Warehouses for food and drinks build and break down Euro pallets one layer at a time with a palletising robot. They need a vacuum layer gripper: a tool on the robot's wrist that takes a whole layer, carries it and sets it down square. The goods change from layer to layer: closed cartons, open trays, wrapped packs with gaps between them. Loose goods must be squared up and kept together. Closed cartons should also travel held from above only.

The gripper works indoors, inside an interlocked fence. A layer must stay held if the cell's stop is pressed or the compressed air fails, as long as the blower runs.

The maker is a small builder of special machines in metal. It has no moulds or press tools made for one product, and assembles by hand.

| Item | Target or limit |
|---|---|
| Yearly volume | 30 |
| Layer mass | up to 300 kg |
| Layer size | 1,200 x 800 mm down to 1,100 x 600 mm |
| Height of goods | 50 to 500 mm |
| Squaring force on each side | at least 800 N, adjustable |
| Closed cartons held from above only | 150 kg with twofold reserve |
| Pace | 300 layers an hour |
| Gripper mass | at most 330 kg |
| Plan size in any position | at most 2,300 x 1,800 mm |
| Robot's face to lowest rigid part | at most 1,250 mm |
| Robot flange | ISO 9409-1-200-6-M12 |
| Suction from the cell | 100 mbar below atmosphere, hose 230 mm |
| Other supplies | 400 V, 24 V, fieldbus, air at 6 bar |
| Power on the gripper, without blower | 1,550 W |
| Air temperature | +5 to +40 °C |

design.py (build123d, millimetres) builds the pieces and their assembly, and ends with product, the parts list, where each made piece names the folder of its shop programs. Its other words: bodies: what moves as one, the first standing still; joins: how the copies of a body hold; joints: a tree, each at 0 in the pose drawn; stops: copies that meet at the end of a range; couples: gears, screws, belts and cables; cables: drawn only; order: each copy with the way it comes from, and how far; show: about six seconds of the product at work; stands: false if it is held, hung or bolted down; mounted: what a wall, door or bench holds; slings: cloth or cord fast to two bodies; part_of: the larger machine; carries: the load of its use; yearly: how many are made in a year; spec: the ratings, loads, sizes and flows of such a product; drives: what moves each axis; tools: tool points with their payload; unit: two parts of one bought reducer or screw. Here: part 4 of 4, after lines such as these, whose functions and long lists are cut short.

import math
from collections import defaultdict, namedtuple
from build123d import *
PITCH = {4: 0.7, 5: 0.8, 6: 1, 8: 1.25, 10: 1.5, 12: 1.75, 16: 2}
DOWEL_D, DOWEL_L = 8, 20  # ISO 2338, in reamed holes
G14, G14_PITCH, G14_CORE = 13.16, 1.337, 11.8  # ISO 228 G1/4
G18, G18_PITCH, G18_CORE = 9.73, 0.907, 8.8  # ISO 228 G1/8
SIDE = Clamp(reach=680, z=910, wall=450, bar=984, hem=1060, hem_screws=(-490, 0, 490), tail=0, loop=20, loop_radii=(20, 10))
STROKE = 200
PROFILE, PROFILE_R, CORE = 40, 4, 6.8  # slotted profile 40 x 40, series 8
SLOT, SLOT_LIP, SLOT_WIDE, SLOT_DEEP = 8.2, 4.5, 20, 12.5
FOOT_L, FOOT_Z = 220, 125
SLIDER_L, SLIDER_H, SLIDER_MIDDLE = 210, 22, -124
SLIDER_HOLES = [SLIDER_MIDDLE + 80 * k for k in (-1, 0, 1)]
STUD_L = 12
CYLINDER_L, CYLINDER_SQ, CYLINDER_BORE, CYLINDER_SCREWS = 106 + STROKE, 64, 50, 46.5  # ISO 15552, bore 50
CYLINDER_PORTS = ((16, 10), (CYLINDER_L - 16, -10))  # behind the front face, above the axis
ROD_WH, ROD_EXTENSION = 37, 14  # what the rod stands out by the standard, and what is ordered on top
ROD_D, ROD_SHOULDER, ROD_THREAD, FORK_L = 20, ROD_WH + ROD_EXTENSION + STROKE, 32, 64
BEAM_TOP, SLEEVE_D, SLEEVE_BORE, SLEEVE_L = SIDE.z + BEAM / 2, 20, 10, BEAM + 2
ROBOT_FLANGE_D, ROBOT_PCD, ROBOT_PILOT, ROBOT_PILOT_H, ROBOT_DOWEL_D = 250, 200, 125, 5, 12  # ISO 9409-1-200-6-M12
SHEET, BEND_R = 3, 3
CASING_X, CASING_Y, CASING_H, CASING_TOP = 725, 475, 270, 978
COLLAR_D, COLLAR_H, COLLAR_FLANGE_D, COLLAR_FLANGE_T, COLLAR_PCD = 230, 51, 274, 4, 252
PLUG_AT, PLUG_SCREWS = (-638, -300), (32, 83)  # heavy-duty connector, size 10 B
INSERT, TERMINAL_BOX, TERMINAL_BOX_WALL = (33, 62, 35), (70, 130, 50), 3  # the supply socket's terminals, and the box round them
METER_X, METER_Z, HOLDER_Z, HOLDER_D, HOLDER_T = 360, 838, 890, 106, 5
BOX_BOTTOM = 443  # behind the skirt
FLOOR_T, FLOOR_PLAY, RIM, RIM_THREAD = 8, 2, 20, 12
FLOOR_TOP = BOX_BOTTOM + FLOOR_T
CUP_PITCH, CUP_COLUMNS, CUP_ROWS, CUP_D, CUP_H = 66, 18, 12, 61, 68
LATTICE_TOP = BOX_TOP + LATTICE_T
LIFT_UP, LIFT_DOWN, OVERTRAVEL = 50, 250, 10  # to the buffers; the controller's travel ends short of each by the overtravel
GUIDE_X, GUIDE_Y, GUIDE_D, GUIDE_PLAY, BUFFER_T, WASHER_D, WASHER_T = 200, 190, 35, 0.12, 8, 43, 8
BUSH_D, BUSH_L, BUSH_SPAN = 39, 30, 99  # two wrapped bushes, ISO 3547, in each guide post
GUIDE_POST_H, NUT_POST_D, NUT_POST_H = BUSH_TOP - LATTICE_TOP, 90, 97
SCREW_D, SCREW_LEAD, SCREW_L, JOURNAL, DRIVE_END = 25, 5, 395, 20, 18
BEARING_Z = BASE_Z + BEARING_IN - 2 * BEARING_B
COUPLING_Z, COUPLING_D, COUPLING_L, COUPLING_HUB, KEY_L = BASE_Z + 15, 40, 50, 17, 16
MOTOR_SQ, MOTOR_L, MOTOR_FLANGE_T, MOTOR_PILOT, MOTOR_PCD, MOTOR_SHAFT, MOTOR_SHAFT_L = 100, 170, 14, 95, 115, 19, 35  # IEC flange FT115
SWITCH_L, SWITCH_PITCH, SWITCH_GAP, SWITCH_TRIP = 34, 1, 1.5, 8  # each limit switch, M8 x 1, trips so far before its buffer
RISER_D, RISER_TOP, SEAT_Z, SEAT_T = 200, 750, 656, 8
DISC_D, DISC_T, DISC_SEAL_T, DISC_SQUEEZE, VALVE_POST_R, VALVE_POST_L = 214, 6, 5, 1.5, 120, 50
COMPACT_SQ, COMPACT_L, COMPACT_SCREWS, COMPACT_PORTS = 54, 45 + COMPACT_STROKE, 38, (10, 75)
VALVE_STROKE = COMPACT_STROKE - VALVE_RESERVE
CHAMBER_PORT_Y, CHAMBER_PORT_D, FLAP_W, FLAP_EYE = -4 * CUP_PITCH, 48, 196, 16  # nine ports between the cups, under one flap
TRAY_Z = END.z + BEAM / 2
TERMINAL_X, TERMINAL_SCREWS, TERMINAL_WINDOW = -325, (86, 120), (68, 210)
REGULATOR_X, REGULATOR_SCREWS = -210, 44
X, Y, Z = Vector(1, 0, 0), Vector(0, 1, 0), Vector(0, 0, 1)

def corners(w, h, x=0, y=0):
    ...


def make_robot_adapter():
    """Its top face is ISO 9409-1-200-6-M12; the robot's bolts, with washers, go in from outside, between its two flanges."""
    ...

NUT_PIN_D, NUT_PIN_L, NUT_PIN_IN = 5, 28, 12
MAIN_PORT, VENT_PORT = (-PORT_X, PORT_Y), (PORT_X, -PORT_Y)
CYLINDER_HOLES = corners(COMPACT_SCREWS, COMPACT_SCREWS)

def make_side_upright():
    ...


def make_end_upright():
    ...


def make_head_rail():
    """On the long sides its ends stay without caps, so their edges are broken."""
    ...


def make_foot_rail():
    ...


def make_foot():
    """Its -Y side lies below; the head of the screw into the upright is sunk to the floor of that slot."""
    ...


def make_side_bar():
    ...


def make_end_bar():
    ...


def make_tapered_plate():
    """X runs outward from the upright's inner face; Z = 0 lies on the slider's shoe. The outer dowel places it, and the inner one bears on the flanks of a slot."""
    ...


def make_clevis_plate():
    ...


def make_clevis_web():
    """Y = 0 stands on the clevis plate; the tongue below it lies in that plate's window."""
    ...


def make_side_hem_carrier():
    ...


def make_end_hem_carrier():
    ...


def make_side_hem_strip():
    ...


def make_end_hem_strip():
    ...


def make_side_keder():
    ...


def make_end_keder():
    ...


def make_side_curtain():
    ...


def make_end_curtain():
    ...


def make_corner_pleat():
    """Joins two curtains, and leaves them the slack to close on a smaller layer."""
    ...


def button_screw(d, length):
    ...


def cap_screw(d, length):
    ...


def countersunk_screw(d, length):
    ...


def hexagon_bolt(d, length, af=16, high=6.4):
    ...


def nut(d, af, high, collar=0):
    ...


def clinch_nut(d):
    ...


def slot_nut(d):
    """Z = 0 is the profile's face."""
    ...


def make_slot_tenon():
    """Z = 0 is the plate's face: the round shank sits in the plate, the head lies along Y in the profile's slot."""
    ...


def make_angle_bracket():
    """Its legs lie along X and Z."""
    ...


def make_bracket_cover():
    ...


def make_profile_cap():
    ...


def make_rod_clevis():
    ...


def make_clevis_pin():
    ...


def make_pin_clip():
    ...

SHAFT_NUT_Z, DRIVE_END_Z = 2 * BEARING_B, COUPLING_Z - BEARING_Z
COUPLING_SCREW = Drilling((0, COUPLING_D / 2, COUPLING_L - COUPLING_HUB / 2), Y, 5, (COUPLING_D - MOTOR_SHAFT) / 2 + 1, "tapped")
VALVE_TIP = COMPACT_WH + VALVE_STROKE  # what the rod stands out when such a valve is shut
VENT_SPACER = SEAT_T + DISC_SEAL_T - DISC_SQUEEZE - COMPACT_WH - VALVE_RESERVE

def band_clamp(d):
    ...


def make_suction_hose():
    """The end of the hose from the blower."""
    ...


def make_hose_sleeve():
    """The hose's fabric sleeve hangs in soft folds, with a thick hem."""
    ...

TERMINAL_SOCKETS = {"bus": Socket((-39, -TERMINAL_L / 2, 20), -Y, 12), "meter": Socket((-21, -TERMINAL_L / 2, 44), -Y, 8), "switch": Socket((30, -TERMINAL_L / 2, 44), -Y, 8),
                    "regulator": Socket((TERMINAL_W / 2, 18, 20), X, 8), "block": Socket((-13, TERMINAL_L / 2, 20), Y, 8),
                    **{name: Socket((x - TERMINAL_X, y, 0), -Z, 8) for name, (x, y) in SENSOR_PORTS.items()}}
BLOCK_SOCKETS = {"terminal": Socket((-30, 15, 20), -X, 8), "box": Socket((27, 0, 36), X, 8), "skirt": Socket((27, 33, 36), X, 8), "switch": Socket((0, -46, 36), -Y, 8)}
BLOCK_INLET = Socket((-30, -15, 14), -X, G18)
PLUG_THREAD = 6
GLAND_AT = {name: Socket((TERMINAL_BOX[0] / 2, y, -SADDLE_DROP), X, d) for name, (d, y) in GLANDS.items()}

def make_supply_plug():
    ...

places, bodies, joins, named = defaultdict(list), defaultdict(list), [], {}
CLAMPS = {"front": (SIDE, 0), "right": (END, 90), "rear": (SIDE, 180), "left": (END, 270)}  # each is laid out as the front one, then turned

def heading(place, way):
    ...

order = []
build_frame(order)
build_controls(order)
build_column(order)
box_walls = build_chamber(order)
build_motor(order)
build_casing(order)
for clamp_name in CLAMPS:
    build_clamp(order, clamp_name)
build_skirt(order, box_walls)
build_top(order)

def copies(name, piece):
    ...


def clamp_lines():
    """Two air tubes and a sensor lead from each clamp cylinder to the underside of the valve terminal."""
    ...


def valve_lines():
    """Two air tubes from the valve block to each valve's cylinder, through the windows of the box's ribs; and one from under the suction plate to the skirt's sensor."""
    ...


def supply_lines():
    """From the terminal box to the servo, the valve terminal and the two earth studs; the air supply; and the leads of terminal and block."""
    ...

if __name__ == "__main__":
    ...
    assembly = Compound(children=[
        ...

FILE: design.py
        *copies("Supply plug", make_supply_plug()),  # Supply plug
        *copies("Foot rail", make_foot_rail()),  # Foot rail
        *copies("Foot", make_foot()),  # Foot
        *copies("Side upright", make_side_upright()),  # Side upright
        *copies("Head rail", make_head_rail()),  # Head rail
        *copies("Side bar", make_side_bar()),  # Side bar
        *copies("Angle bracket", make_angle_bracket()),  # Angle bracket
        *copies("Bracket cover", make_bracket_cover()),  # Bracket cover
        *copies("Clevis plate", make_clevis_plate()),  # Clevis plate
        *copies("Clevis web", make_clevis_web()),  # Clevis web
        *copies("Profile cap", make_profile_cap()),  # Profile cap
        *copies("Tapered plate", make_tapered_plate()),  # Tapered plate
        *copies("Slot tenon", make_slot_tenon()),  # Slot tenon
        *copies("Rod nut", nut(16, 24, 8)),  # Rod nut
        *copies("Rod clevis", make_rod_clevis()),  # Rod clevis
        *copies("Clevis pin", make_clevis_pin()),  # Clevis pin
        *copies("Pin clip", make_pin_clip()),  # Pin clip
        *copies("Side hem carrier", make_side_hem_carrier()),  # Side hem carrier
        *copies("End upright", make_end_upright()),  # End upright
        *copies("End bar", make_end_bar()),  # End bar
        *copies("End hem carrier", make_end_hem_carrier()),  # End hem carrier
        *copies("Side keder", make_side_keder()),  # Side keder
        *copies("Side curtain", make_side_curtain()),  # Side curtain
        *copies("Side hem strip", make_side_hem_strip()),  # Side hem strip
        *copies("End keder", make_end_keder()),  # End keder
        *copies("End curtain", make_end_curtain()),  # End curtain
        *copies("End hem strip", make_end_hem_strip()),  # End hem strip
        *copies("Corner pleat", make_corner_pleat()),  # Corner pleat
        *copies("Robot adapter", make_robot_adapter()),  # Robot adapter
        *copies("Flange bolt", hexagon_bolt(10, 40)),  # Flange bolt
        *copies("Lock nut M10", nut(10, 16, 8.4, 3)),  # Lock nut M10
        *copies("Hose clamp", band_clamp(COLLAR_D + 4)),  # Hose clamp
        *copies("Suction hose", make_suction_hose()),  # Suction hose
        *copies("Hose sleeve", make_hose_sleeve()),  # Hose sleeve
        *copies("Button screw M4x12", button_screw(4, 12)),  # Button screw M4x12
        *copies("Button screw M4x16", button_screw(4, 16)),  # Button screw M4x16
        *copies("Button screw M5x10", button_screw(5, 10)),  # Button screw M5x10
        *copies("Button screw M5x12", button_screw(5, 12)),  # Button screw M5x12
        *copies("Button screw M6x10", button_screw(6, 10)),  # Button screw M6x10
        *copies("Button screw M6x12", button_screw(6, 12)),  # Button screw M6x12
        *copies("Button screw M6x16", button_screw(6, 16)),  # Button screw M6x16
        *copies("Button screw M6x20", button_screw(6, 20)),  # Button screw M6x20
        *copies("Button screw M8x20", button_screw(8, 20)),  # Button screw M8x20
        *copies("Cap screw M5x12", cap_screw(5, 12)),  # Cap screw M5x12
        *copies("Cap screw M5x25", cap_screw(5, 25)),  # Cap screw M5x25
        *copies("Cap screw M6x16", cap_screw(6, 16)),  # Cap screw M6x16
        *copies("Cap screw M6x20", cap_screw(6, 20)),  # Cap screw M6x20
        *copies("Cap screw M6x40", cap_screw(6, 40)),  # Cap screw M6x40
        *copies("Cap screw M8x30", cap_screw(8, 30)),  # Cap screw M8x30
        *copies("Cap screw M8x55", cap_screw(8, 55)),  # Cap screw M8x55
        *copies("Cap screw M8x90", cap_screw(8, 90)),  # Cap screw M8x90
        *copies("Cap screw M10x35", cap_screw(10, 35)),  # Cap screw M10x35
        *copies("Clinch nut M5", clinch_nut(5)),  # Clinch nut M5
        *copies("Clinch nut M6", clinch_nut(6)),  # Clinch nut M6
        *copies("Countersunk screw M10x30", countersunk_screw(10, 30)),  # Countersunk screw M10x30
        *copies("Countersunk screw M6x16", countersunk_screw(6, 16)),  # Countersunk screw M6x16
        *copies("Countersunk screw M6x20", countersunk_screw(6, 20)),  # Countersunk screw M6x20
        *copies("Countersunk screw M6x25", countersunk_screw(6, 25)),  # Countersunk screw M6x25
        *copies("Countersunk screw M8x16", countersunk_screw(8, 16)),  # Countersunk screw M8x16
        *copies("Countersunk screw M8x20", countersunk_screw(8, 20)),  # Countersunk screw M8x20
        *copies("Countersunk screw M8x25", countersunk_screw(8, 25)),  # Countersunk screw M8x25
        *copies("Slot nut M6", slot_nut(6)),  # Slot nut M6
        *copies("Slot nut M8", slot_nut(8)),  # Slot nut M8
    ])


# ---------------------------------------------------------------- the product
def made(material, finish, *names):
    return {name: {"folder": name.lower().replace(" ", "_"), "material": material, "finish": finish} for name in names}


def bought(what, finish, material, grams, *threads):
    return {"bought": what, "finish": finish, "material": material, "grams": grams, **({"threads": list(threads)} if threads else {})}


def thread(male, d, start, way, length, pitch=None):
    return {"male": male, "d": d, "pitch": pitch or PITCH[d], "from": list(start), "to": list(Vector(start) + way * length)}


def socket_threads(sockets):
    return [thread(False, s.d, s.at, -s.out, PLUG_THREAD, 1) for s in sockets.values()]


def tapped(points, z, way, d, length):
    return [thread(False, d, (*p, z), way, length) for p in points]


SHEET_ALU, ALU, PROFILE_ALU, STEEL = "aluminium 5052-H32", "aluminium 6061-T6", "aluminium 6063-T6", "mild steel S235"
BLUE, DARK, GREY, SILVER, SKIRT_GREY = "#1f2c85 paint", "#33383b paint", "#c2bbb2 paint", "#b9bcc0 paint", "#4b4a4d fabric"
GUIDE_UNIT = "caged-ball linear guide size 43, hardened C rail 530 long with slider 210, 680 Nm"
CLAMP_UNIT = f"pneumatic cylinder ISO 15552, bore 50, stroke {STROKE}, piston rod extended by {ROD_EXTENSION}, cushioned, magnetic piston"
VALVE_UNIT = "compact pneumatic cylinder ISO 21287, bore 40, stroke 40"
SERVO_UNIT = "AC servo motor 400 V 1.5 kW, 4.8 Nm, 3000 rpm, with thermal protector, 24 V spring brake of 8 Nm, absolute encoder and flying leads"
SCREW_UNIT = "ball screw 25 x 5 with flange nut, end machined"
BEARING_UNIT = "angular contact ball bearing 7204, 20 x 47 x 14, sealed"
METER_UNIT = "hand-held digital pressure display 24 V, for a signal of 4 to 20 mA, with lead"
HOSE_UNIT = "PU suction hose 230 with fabric sleeve"
PLUG_UNIT = "heavy-duty modular connector size 10 B, 400 V 16 A"
STANDARDS = {"Button screw": "ISO7380", "Cap screw": "ISO4762", "Countersunk screw": "ISO10642", "Clinch nut": "CLINCH", "Lock nut": "ISO7040", "Washer": "ISO7089"}

pieces = {
    **made(STEEL, SILVER, "Long beam", "Short beam", "Beam sleeve", "Crossing pad", "Cylinder bridge", "Nut strip", "Beam nose"),
    **made("structural steel S355", "#cfd0d4 paint", "Column foot", "Column", "Column flange"),
    **made(STEEL, "zinc steel", "Clevis plate", "Clevis web"),
    **made("steel C45", "blackened steel", "Bearing housing", "Rod washer"),
    **made("hardened shaft steel", "steel", "Guide rod"),
    **made(ALU, "aluminium", "Robot adapter", "Base plate", "Motor lantern", "Lattice plate", "Guide post", "Nut post", "Nut cap", "Suction plate", "Slider shoe", "Tapered plate",
           "Valve disc", "Vent disc", "Chamber flap", "Valve spider"),
    **made(PROFILE_ALU, "aluminium", "Side upright", "End upright", "Head rail", "Foot rail", "Foot", "Side bar", "End bar", "Side keder rail", "End keder rail",
           "Side hem carrier", "End hem carrier", "Side hem strip", "End hem strip", "Edge rail"),
    **made(SHEET_ALU, "aluminium", "Control tray", "Meter holder"),
    **made(SHEET_ALU, GREY, "Box shell", "Box end", "Box rib", "Bay rib", "Well bottom", "Valve seat", "Vent seat", "Inspection cover"),
    **made(PROFILE_ALU, GREY, "Well", "Riser", "Long rim", "Short rim"),
    **made(SHEET_ALU, BLUE, "Front casing", "Rear casing", "Casing end", "Service cover"),
    **{f"{port} {part}": {"folder": folder, "material": material, "finish": finish} for port, finish in (("Hose", BLUE), ("Vent", DARK))
       for part, folder, material in (("flange", "collar_flange", SHEET_ALU), ("collar", "collar", PROFILE_ALU))},
    **made("acetal (POM)", "#4a3f3e plastic", "Beam cap"),
    **made("rubber NBR", "black rubber", "Cover gasket", "Lift buffer", "Nut pad", "Meter pad"),
    **made("foam", "black rubber", "Plate gasket", "Disc seal", "Vent seal", "Flap seal"),  # closed-cell EPDM
    **made("fabric", SKIRT_GREY, "Side curtain", "End curtain", "Corner pleat"),  # PU-coated polyester
    **{name: {"bought": f"{STANDARDS[kind]} {size}", "finish": "zinc steel"} for name in places for kind, _, size in [name.rpartition(" ")] if kind in STANDARDS},
    "Edge screw": {"bought": "ISO7380 M8x12", "finish": "blackened steel"},
    "Flange bolt": {"bought": "ISO4017 M10x40", "finish": "zinc steel"},
    "Rod bolt": {"bought": "ISO4017 M16x50", "finish": "zinc steel"},
    "Set screw": {"bought": "ISO4026 M5x10"},
    "Dowel": {"bought": f"ISO2338 {DOWEL_D}x{DOWEL_L}"},
    "Nut pin": {"bought": f"ISO2338 {NUT_PIN_D}x{NUT_PIN_L}"},
    "Slot tenon": bought("slot tenon for slot 8, with a round shank 8", "blackened steel", "steel C45", 6),
    "Rod nut": {"bought": "ISO4035 M16x1.5", "finish": "zinc steel"},
    "Switch nut": bought("sensor nut M8 x 1", "nickel", "brass", 2.5, thread(False, 8, (0, 0, 0), Z, 3, 1)),
    "Key": bought(f"parallel key DIN 6885 B 6 x 6 x {KEY_L}", "steel", "steel C45", 4.5),
    "Shaft nut": bought("self-locking shaft nut M20 x 1", "blackened steel", "steel", 20, thread(False, 20, (0, 0, 0), Z, 6, 1)),
    "Valve post": bought(f"hexagon spacer M6 x {VALVE_POST_L}, male and female", "zinc steel", "steel", 36, thread(True, 6, (0, 0, 0), -Z, 8), thread(False, 6, (0, 0, VALVE_POST_L), -Z, 14)),
    **{name: bought(f"hexagon spacer M6 x {length:g}, female at both ends", "zinc steel", "steel", round(0.68 * length - 6), thread(False, 6, (0, 0, 0), Z, 14), thread(False, 6, (0, 0, length), -Z, 14))
       for name, length in (("Short casing post", CASING_TOP - SHEET - BEAM_TOP), ("Long casing post", CASING_TOP - SHEET - TRAY_Z))},
    "Weld stud": bought("weld stud M6 x 12, without flange", "copper", "mild steel S235", 2.3, thread(True, 6, (0, 0, 0), Z, STUD_L)),
    "Clinch stud": bought("self-clinching flush-head stud M6 x 15", "zinc steel", "steel", 3, thread(True, 6, (0, 0, -SHEET - 0.5), -Z, STUD_L - 0.5)),
    "Closed clinch nut": bought("self-clinching nut M5 with closed end", "zinc steel", "steel", 2, thread(False, 5, (0, 0, -0.9), Z, 7.9)),
    "Spacer ring": bought("spacer ring 12 x 6.4 x 2", "zinc steel", "steel", 1.3),
    "Rod spacer": bought(f"spacer ring 12 x 8.4 x {VENT_SPACER:g}", "zinc steel", "steel", 1.8),
    **{f"Bonded seal M{d}": bought(f"bonded sealing washer for M{d}, steel with an NBR lip", "zinc steel", "steel", d / 10) for d in (6, 8)},
    **{f"Slot nut M{d}": bought(f"T-slot nut M{d} for slot 8", "zinc steel", "steel", 11, thread(False, d, (0, 0, -SLOT_LIP), -Z, SLOT_DEEP - SLOT_LIP - 0.5)) for d in (6, 8)},
    "Angle bracket": bought("angle bracket 40 x 40 for slot 8, die-cast", "aluminium", "aluminium A380", 58),
    "Bracket cover": bought("cover cap for angle bracket 40 x 40", "#2e2c2d plastic", "PA6-GF30", 8),
    "Profile cap": bought("end cap for profile 40 x 40", "#2e2c2d plastic", "PA6-GF30", 6),
    "Guide rail": bought(GUIDE_UNIT, "zinc steel", "steel", 1380),
    "Slider": bought(GUIDE_UNIT, "zinc steel", "steel", 750, *tapped([(u, 0) for u in SLIDER_HOLES], SLIDER_H, -Z, 8, 13.5)),
    "Clamp cylinder": bought(CLAMP_UNIT, "aluminium", "aluminium", 1450, *tapped(corners(CYLINDER_SCREWS, CYLINDER_SCREWS), 0, -Z, 8, 16),
                             *[thread(False, G14, (CYLINDER_SQ / 2, y, -back), -X, 10, G14_PITCH) for back, y in CYLINDER_PORTS]),
    "Piston rod": bought(CLAMP_UNIT, "chrome", "steel", 900, thread(True, 16, (0, 0, ROD_SHOULDER), Z, ROD_THREAD, 1.5)),
    "Position sensor": bought("clip-in magnetic position transmitter 24 V, 200 mm, 4 to 20 mA", "black plastic", "PA6", 60),
    "Throttle valve": bought("one-way flow control valve G1/4 with push-in elbow 8", "dark grey plastic", "brass", 45, thread(True, G14, (0, 0, 0), -Z, 8, G14_PITCH)),
    "Rod clevis": bought("rod clevis ISO 8140 M16 x 1.5", "zinc steel", "steel", 290, thread(False, 16, (0, 0, 0), Z, FORK_L - 32, 1.5)),
    "Clevis pin": bought("clevis pin 16 x 37 with groove", "zinc steel", "steel", 65),
    "Pin clip": bought("E-clip DIN 6799 size 12", "blackened steel", "spring steel", 2),
    "Guide bearing": bought(f"steel-backed PTFE sleeve bearing ISO 3547, {GUIDE_D} x {BUSH_D} x {BUSH_L}, dry running", "tin", "steel", 53),
    "Ball screw": bought(SCREW_UNIT, "steel", "steel", 1500, thread(True, 20, (0, 0, SHAFT_NUT_Z - 1), Z, DRIVE_END_Z - SHAFT_NUT_Z + 1, 1)),
    "Ball nut": bought(SCREW_UNIT, "steel", "steel", 400),
    "Bearing outer": bought(BEARING_UNIT, "steel", "bearing steel 100Cr6", 65),
    "Bearing inner": bought(BEARING_UNIT, "steel", "bearing steel 100Cr6", 45),
    "Shaft coupling": bought("backlash-free jaw coupling 40 x 50, 17 Nm, bores 18 and 19 with keyways", "aluminium", "aluminium", 130, thread(False, 5, COUPLING_SCREW.at, -Y, (COUPLING_D - MOTOR_SHAFT) / 2)),
    "Servo stator": bought(SERVO_UNIT, "black paint", "aluminium", 5000),
    "Servo rotor": bought(SERVO_UNIT, "steel", "steel", 600),
    "Limit switch": bought("inductive proximity switch M8 x 1, 24 V, range 3 on all metals", "nickel", "brass", 15, thread(True, 8, (0, 0, 0), Z, SWITCH_L, SWITCH_PITCH)),
    "Switch angle": bought("mounting angle for M8 sensors", "stainless steel", "stainless steel 304", 19),
    "Suction cup": bought("bellows suction cup 61, inner lip 55, with G1/4 nipple and ball check valve", "#2f9c68 rubber", "rubber", 38, thread(True, G14, (0, 0, 0), Z, FLOOR_T, G14_PITCH)),
    "Valve cylinder": bought(VALVE_UNIT, "aluminium", "aluminium", 420, *tapped(CYLINDER_HOLES, 0, -Z, 6, 14),
                             *[thread(False, G18, (0, COMPACT_SQ / 2, -back), -Y, 8, G18_PITCH) for back in COMPACT_PORTS]),
    "Valve rod": bought(VALVE_UNIT, "chrome", "steel", 110, thread(False, 8, (0, 0, VALVE_TIP), -Z, 14)),
    "Push fitting": bought("push-in fitting G1/8 for tube 6", "nickel", "brass", 10, thread(True, G18, (0, 0, 0), -Z, 6, G18_PITCH)),
    "Non-return valve": bought("non-return valve G1/8 with push-in 8, free toward the thread", "nickel", "brass", 20, thread(True, G18, (0, 0, 0), -Z, 6, G18_PITCH)),
    "Sensor adapter": bought("adapter G1/4 male and female, with push-in 6", "nickel", "brass", 30, thread(True, G14, (0, 0, 0), -Z, 11, G14_PITCH), thread(False, G14, (0, 0, 14), -Z, 12, G14_PITCH)),
    "Duct bellows": bought("round bellows 200 with cuff and flange, PU-coated fabric on wire rings, 120 to 520 long, for -0.15 bar", "black fabric", "fabric", 780),
    "Cuff clamp": bought("worm-drive hose clamp 190 to 210", "stainless steel", "stainless steel 304", 60),
    "Hose clamp": bought("worm-drive hose clamp 220 to 240", "stainless steel", "stainless steel 304", 65),
    "Suction hose": bought(HOSE_UNIT, "#22306f rubber", "TPU", 450),
    "Hose sleeve": bought(HOSE_UNIT, "#272c6e fabric", "fabric", 120),
    "Air grommet": bought("rubber grommet 34 x 28", "black rubber", "rubber", 4),
    "Lead grommet": bought("slit rubber grommet 12 x 5", "black rubber", "rubber", 1),
    "Side keder": bought("keder 10 with flag, 1460 long", "#ece6e2 fabric", "fabric", 130),
    "End keder": bought("keder 10 with flag, 1060 long", "#ece6e2 fabric", "fabric", 95),
    "Valve terminal": bought("valve terminal 24 V 30 W with fieldbus node, digital and analogue inputs, two analogue outputs, IO-Link master, supply pressure switch and four 5/3 closed-centre valves", "light grey plastic", "aluminium", 1900, *tapped(corners(*TERMINAL_SCREWS), 0, Z, 5, 10),
                             *socket_threads(TERMINAL_SOCKETS)),
    "Pressure regulator": bought("proportional pressure regulator 24 V, 0 to 6 bar, with pressure sensor", "dark grey plastic", "aluminium", 400, *tapped([(0, s * REGULATOR_SCREWS / 2) for s in (-1, 1)], 0, Z, 5, 10)),
    "Valve block": bought("valve block 24 V 4 W with IO-Link, three sensor inputs and three bistable 5/2 valves", "light grey plastic", "aluminium", 550, *socket_threads(BLOCK_SOCKETS),
                          thread(False, G18, BLOCK_INLET.at, -BLOCK_INLET.out, 8, G18_PITCH)),
    **{f"Cable plug M{d}": bought(f"moulded plug M{d} x 1, keyed", "black plastic", "brass", d, thread(True, d, (0, 0, 0), -Z, PLUG_THREAD - 0.5, 1)) for d in (8, 12)},
    "Earth lug": bought("ring terminal M6 for 4 mm2", "tin", "copper", 2),
    "Vacuum sensor": bought("vacuum sensor 24 V, G1/4, 0 to -250 mbar", "stainless steel", "stainless steel 304", 70, thread(True, G14, (0, 0, 0), -Z, 10, G14_PITCH)),
    "Terminal box": bought("die-cast terminal box 70 x 130 x 50 with rim seal", "#9a9890 paint", "aluminium", 270, *tapped(corners(*PLUG_SCREWS), 0, -Z, 4, 12),
                           *[thread(False, g.d, g.at, -g.out, 1.5 * TERMINAL_BOX_WALL, 1.5) for g in GLAND_AT.values()]),
    **{f"Cable gland M{d}": bought(f"cable gland M{d} x 1.5 with strain relief", "light grey plastic", "PA6", d / 2, thread(True, d, (0, 0, 0), -Z, 8, 1.5)) for d in (12, 16, 20)},
    "Supply socket": bought(PLUG_UNIT, "#9a9890 paint", "aluminium", 190),
    "Supply plug": bought(PLUG_UNIT, "#9a9890 paint", "aluminium", 260),
    "Manometer": bought(METER_UNIT, "#cf3348 plastic", "ABS", 150, thread(False, 6, (0, HOLDER_Z - METER_Z, 0), Z, 12)),
    "Meter face": bought(METER_UNIT, "#a9a094 plastic", "PC", 6),
    "Meter key": bought(METER_UNIT, "#d9a520 plastic", "PC", 0.3),
    "Meter plug": bought(METER_UNIT, "black plastic", "PVC", 8),
    "Cable holder": bought("self-adhesive snap-in cable holder, two ways", "black plastic", "PA6", 20),
    "Stud saddle": bought("snap-in cable holder, two ways, for a stud M6", "black plastic", "PA6", 20, thread(False, 6, (0, 0, 0), -Z, STUD_L + 1)),
}

VALVES = {"suction": ((*MAIN_PORT, SEAT_Z), -Z, "Valve seat-1"), "vent": ((*VENT_PORT, SEAT_Z + SEAT_T), Z, "Vent seat-1"), "chamber": ((0, CHAMBER_PORT_Y, FLOOR_TOP), Z, "Suction plate-1")}
# At 6 bar a clamp's cylinder closes with 990 N; a valve's pushes with 750 N and pulls with 680 N, against 380 N of suction at most, at 100 mbar.
# The servo's 4.8 N m give 5400 N on a lead of 5 after losses, and the amplifier limits its peak to 12000 N; 2400 rpm are 200 mm/s.
# Chamber and layer, 3900 N, put 2.8 N m on the brake.
# 300 kg on a layer of 1200 x 800 need 31 mbar inside the skirt, where the second sensor reads; the robot lifts on that reading.
# The 216 cups alone pull 5100 N at 100 mbar, which is twice what closed cartons of 260 kg a layer need.
CLAMP_N, VALVE_N, LIFT_N, LIFT_PEAK_N = 990, 680, 5400, 12000
CHAMBER_MOUTH = [CUP_PITCH, CHAMBER_PORT_Y, BOX_BOTTOM + FLOOR_T / 2]


def lowered_on(high):
    """The lift's place for a layer so high: the cups are pressed by 10, and the bars end 5 above its foot."""
    return {"height": min(FOOT_Z - PROFILE / 2 + high - 15 - (BOX_BOTTOM - CUP_H), LIFT_UP - OVERTRAVEL)}


def closed_on(length, width):
    """How far each clamp travels to a layer of this size."""
    return {name + " clamp": clamp.reach - FOOT_L - (width if clamp is SIDE else length) / 2 for name, (clamp, angle) in CLAMPS.items()}


def valves(*opened):
    return {name + " valve": VALVE_STROKE * (name in opened) for name in VALVES}


CLAMPS_OPEN = {name + " clamp": 0 for name in CLAMPS}

# Screws without a lock nut are set with thread locker; pipe threads and the valve posts' threads with thread sealant.
# The clamps and the lift have no guards of their own: the gripper works only inside the cell's interlocked fence.
product = {
    "name": "Vacuum layer gripper",
    "yearly": 30,
    "part_of": "palletising robot",
    "stands": False,
    "mounted": ["Robot adapter-1"],
    "pieces": pieces,
    "bodies": dict(bodies),
    "joins": joins,
    "joints": [
        *[{"name": name + " clamp", "type": "slide", "on": "frame", "moves": name + " clamp", "at": list((Rot(0, 0, angle) * Pos(0, -clamp.reach, clamp.z)).position),
           "axis": heading(Rot(0, 0, angle), Y), "range": [0, STROKE]} for name, (clamp, angle) in CLAMPS.items()],
        {"name": "height", "type": "slide", "on": "frame", "moves": "chamber", "at": [0, 0, LATTICE_TOP + NUT_POST_H], "axis": [0, 0, 1], "range": [-LIFT_DOWN, LIFT_UP]},
        {"name": "screw", "type": "hinge", "on": "frame", "moves": "screw", "at": [0, 0, BEARING_Z], "axis": [0, 0, 1]},
        *[{"name": name + " valve", "type": "slide", "on": "chamber", "moves": name + " disc", "at": list(seat), "axis": list(way), "range": [0, VALVE_STROKE]} for name, (seat, way, _) in VALVES.items()],
    ],
    "stops": [
        *[{"joint": name + " clamp", "at": end, "between": named[name]} for name in CLAMPS for end in (0, STROKE)],
        {"joint": "height", "at": -LIFT_DOWN, "between": ["Guide post-1", "Lift buffer-1"]},
        {"joint": "height", "at": LIFT_UP, "between": ["Guide post-1", "Lift buffer-2"]},
        *[{"joint": name + " valve", "at": 0, "between": [named[name + " seal"], seat]} for name, (_, _, seat) in VALVES.items()],
        *[{"joint": name + " valve", "at": VALVE_STROKE, "between": named[name]} for name in VALVES],
    ],
    "couples": [
        {"follows": "screw", "drive": "height", "ratio": -360 / SCREW_LEAD, "between": ["Ball screw-1", "Ball nut-1"], "unit": True},
    ],
    "drives": [
        *[{"joint": name + " clamp", "by": named[name], "rated": CLAMP_N, "peak": CLAMP_N, "speed": 250} for name in CLAMPS],
        {"joint": "height", "by": ["Servo stator-1", "Servo rotor-1"], "rated": LIFT_N, "peak": LIFT_PEAK_N, "speed": 200, "brake": True},
        *[{"joint": name + " valve", "by": named[name], "rated": VALVE_N, "peak": VALVE_N, "speed": 200} for name in VALVES],
    ],
    "slings": [[named[name + " curtain"], "chamber", name + " clamp"] for name in CLAMPS] + [[bellows, "chamber", "frame"] for bellows in named["bellows"]],
    "tools": [{"on": "Suction plate-1", "at": [0, 0, BOX_BOTTOM - CUP_H], "payload_kg": 300}],
    "carries": [{"on": ["Suction plate-1"], "newtons": 3000}],  # the layer hangs on the air, which pulls on plate and lid
    # All supplies come from the cell, where their switches, breakers and fuses are. The blower (400 V, 15 kW) and the servo amplifier stand on the floor.
    # 400 V, 4 A (9 A peak) and 24 V, 0.8 A for the brake: amplifier, supply plug, terminal box, orange cable (4 x 1.5 + 2 x 1 mm2), servo motor.
    # Earth: supply plug, two green and yellow wires (4 mm2), each to a stud of its own, on the front long beam and on the casing.
    # 5 V, 0.2 A: amplifier, supply plug, green cable, absolute encoder.
    # 24 V, 3 A and fieldbus: cell, supply plug, grey cable, valve terminal. Its inputs read the four position sensors and the upper limit switch; one analogue
    #   output sets the pressure regulator, and the other gives the skirt's vacuum to the red display. Its IO-Link master works the valve block by the grey loop,
    #   and the block's inputs read the two vacuum sensors and the lower limit switch.
    # Air, 6 bar: grey tube, valve terminal; through the regulator and blue tubes to the clamps, by the blue loop and the non-return valve to the valve block and the three valves.
    # The cell's stop button takes the amplifier's torque off, drops the brake and cuts the valves' 24 V. The clamps' valves then shut in their middle
    #   position, and the bistable ones stay as they are, so the layer stays gripped while the blower runs.
    # If the air fails, the vacuum itself holds the vent shut, the non-return valve keeps the pressure in the three valves' cylinders,
    #   and the terminal's pressure switch shuts the clamps' valves.
    "cables": clamp_lines() + valve_lines() + supply_lines(),
    "order": order,
    "show": [
        {"move": lowered_on(85), "seconds": 1},
        {"move": closed_on(1200, 800), "seconds": 0.6},
        {"move": valves("suction", "chamber"), "seconds": 0.4},
        {"move": valves("vent", "chamber"), "seconds": 0.5},
        {"move": {**CLAMPS_OPEN, **valves(), **lowered_on(320)}, "seconds": 1.3},
        {"move": closed_on(1080, 620), "seconds": 0.8},
        {"move": valves("suction", "chamber"), "seconds": 0.4},
        {"move": valves("vent", "chamber"), "seconds": 0.5},
        {"move": {**CLAMPS_OPEN, **valves(), "height": 0}, "seconds": 0.8},
    ],
    "spec": {
        "grams": 270000,
        "volts": 400,
        "watts": 1550,
        "mates": [["Robot adapter-1", f"PCD {ROBOT_PCD}"]],
        "loads": [{"on": named[name + " bar"], "newtons": CLAMP_N, "way": heading(Rot(0, 0, CLAMPS[name][1]), -Y)} for name in ("front", "right")],
        "flows": [
            {"of": "air", "bar": -0.1, "in": CHAMBER_MOUTH, "out": [*MAIN_PORT, CASING_TOP + COLLAR_H], "bore": 25, "open": valves("suction", "chamber"), "shut": valves("chamber")},
            {"of": "air", "bar": -0.1, "in": [*VENT_PORT, CASING_TOP + COLLAR_H / 2], "out": CHAMBER_MOUTH, "bore": 25, "open": valves("vent", "chamber"), "shut": valves("chamber")},
        ],
        "work": [{"drive": name + " clamp", "by": "fluid", "out": name + " clamp", "travel": STROKE, "newtons": 800, "rated": CLAMP_N} for name in CLAMPS],
    },
}
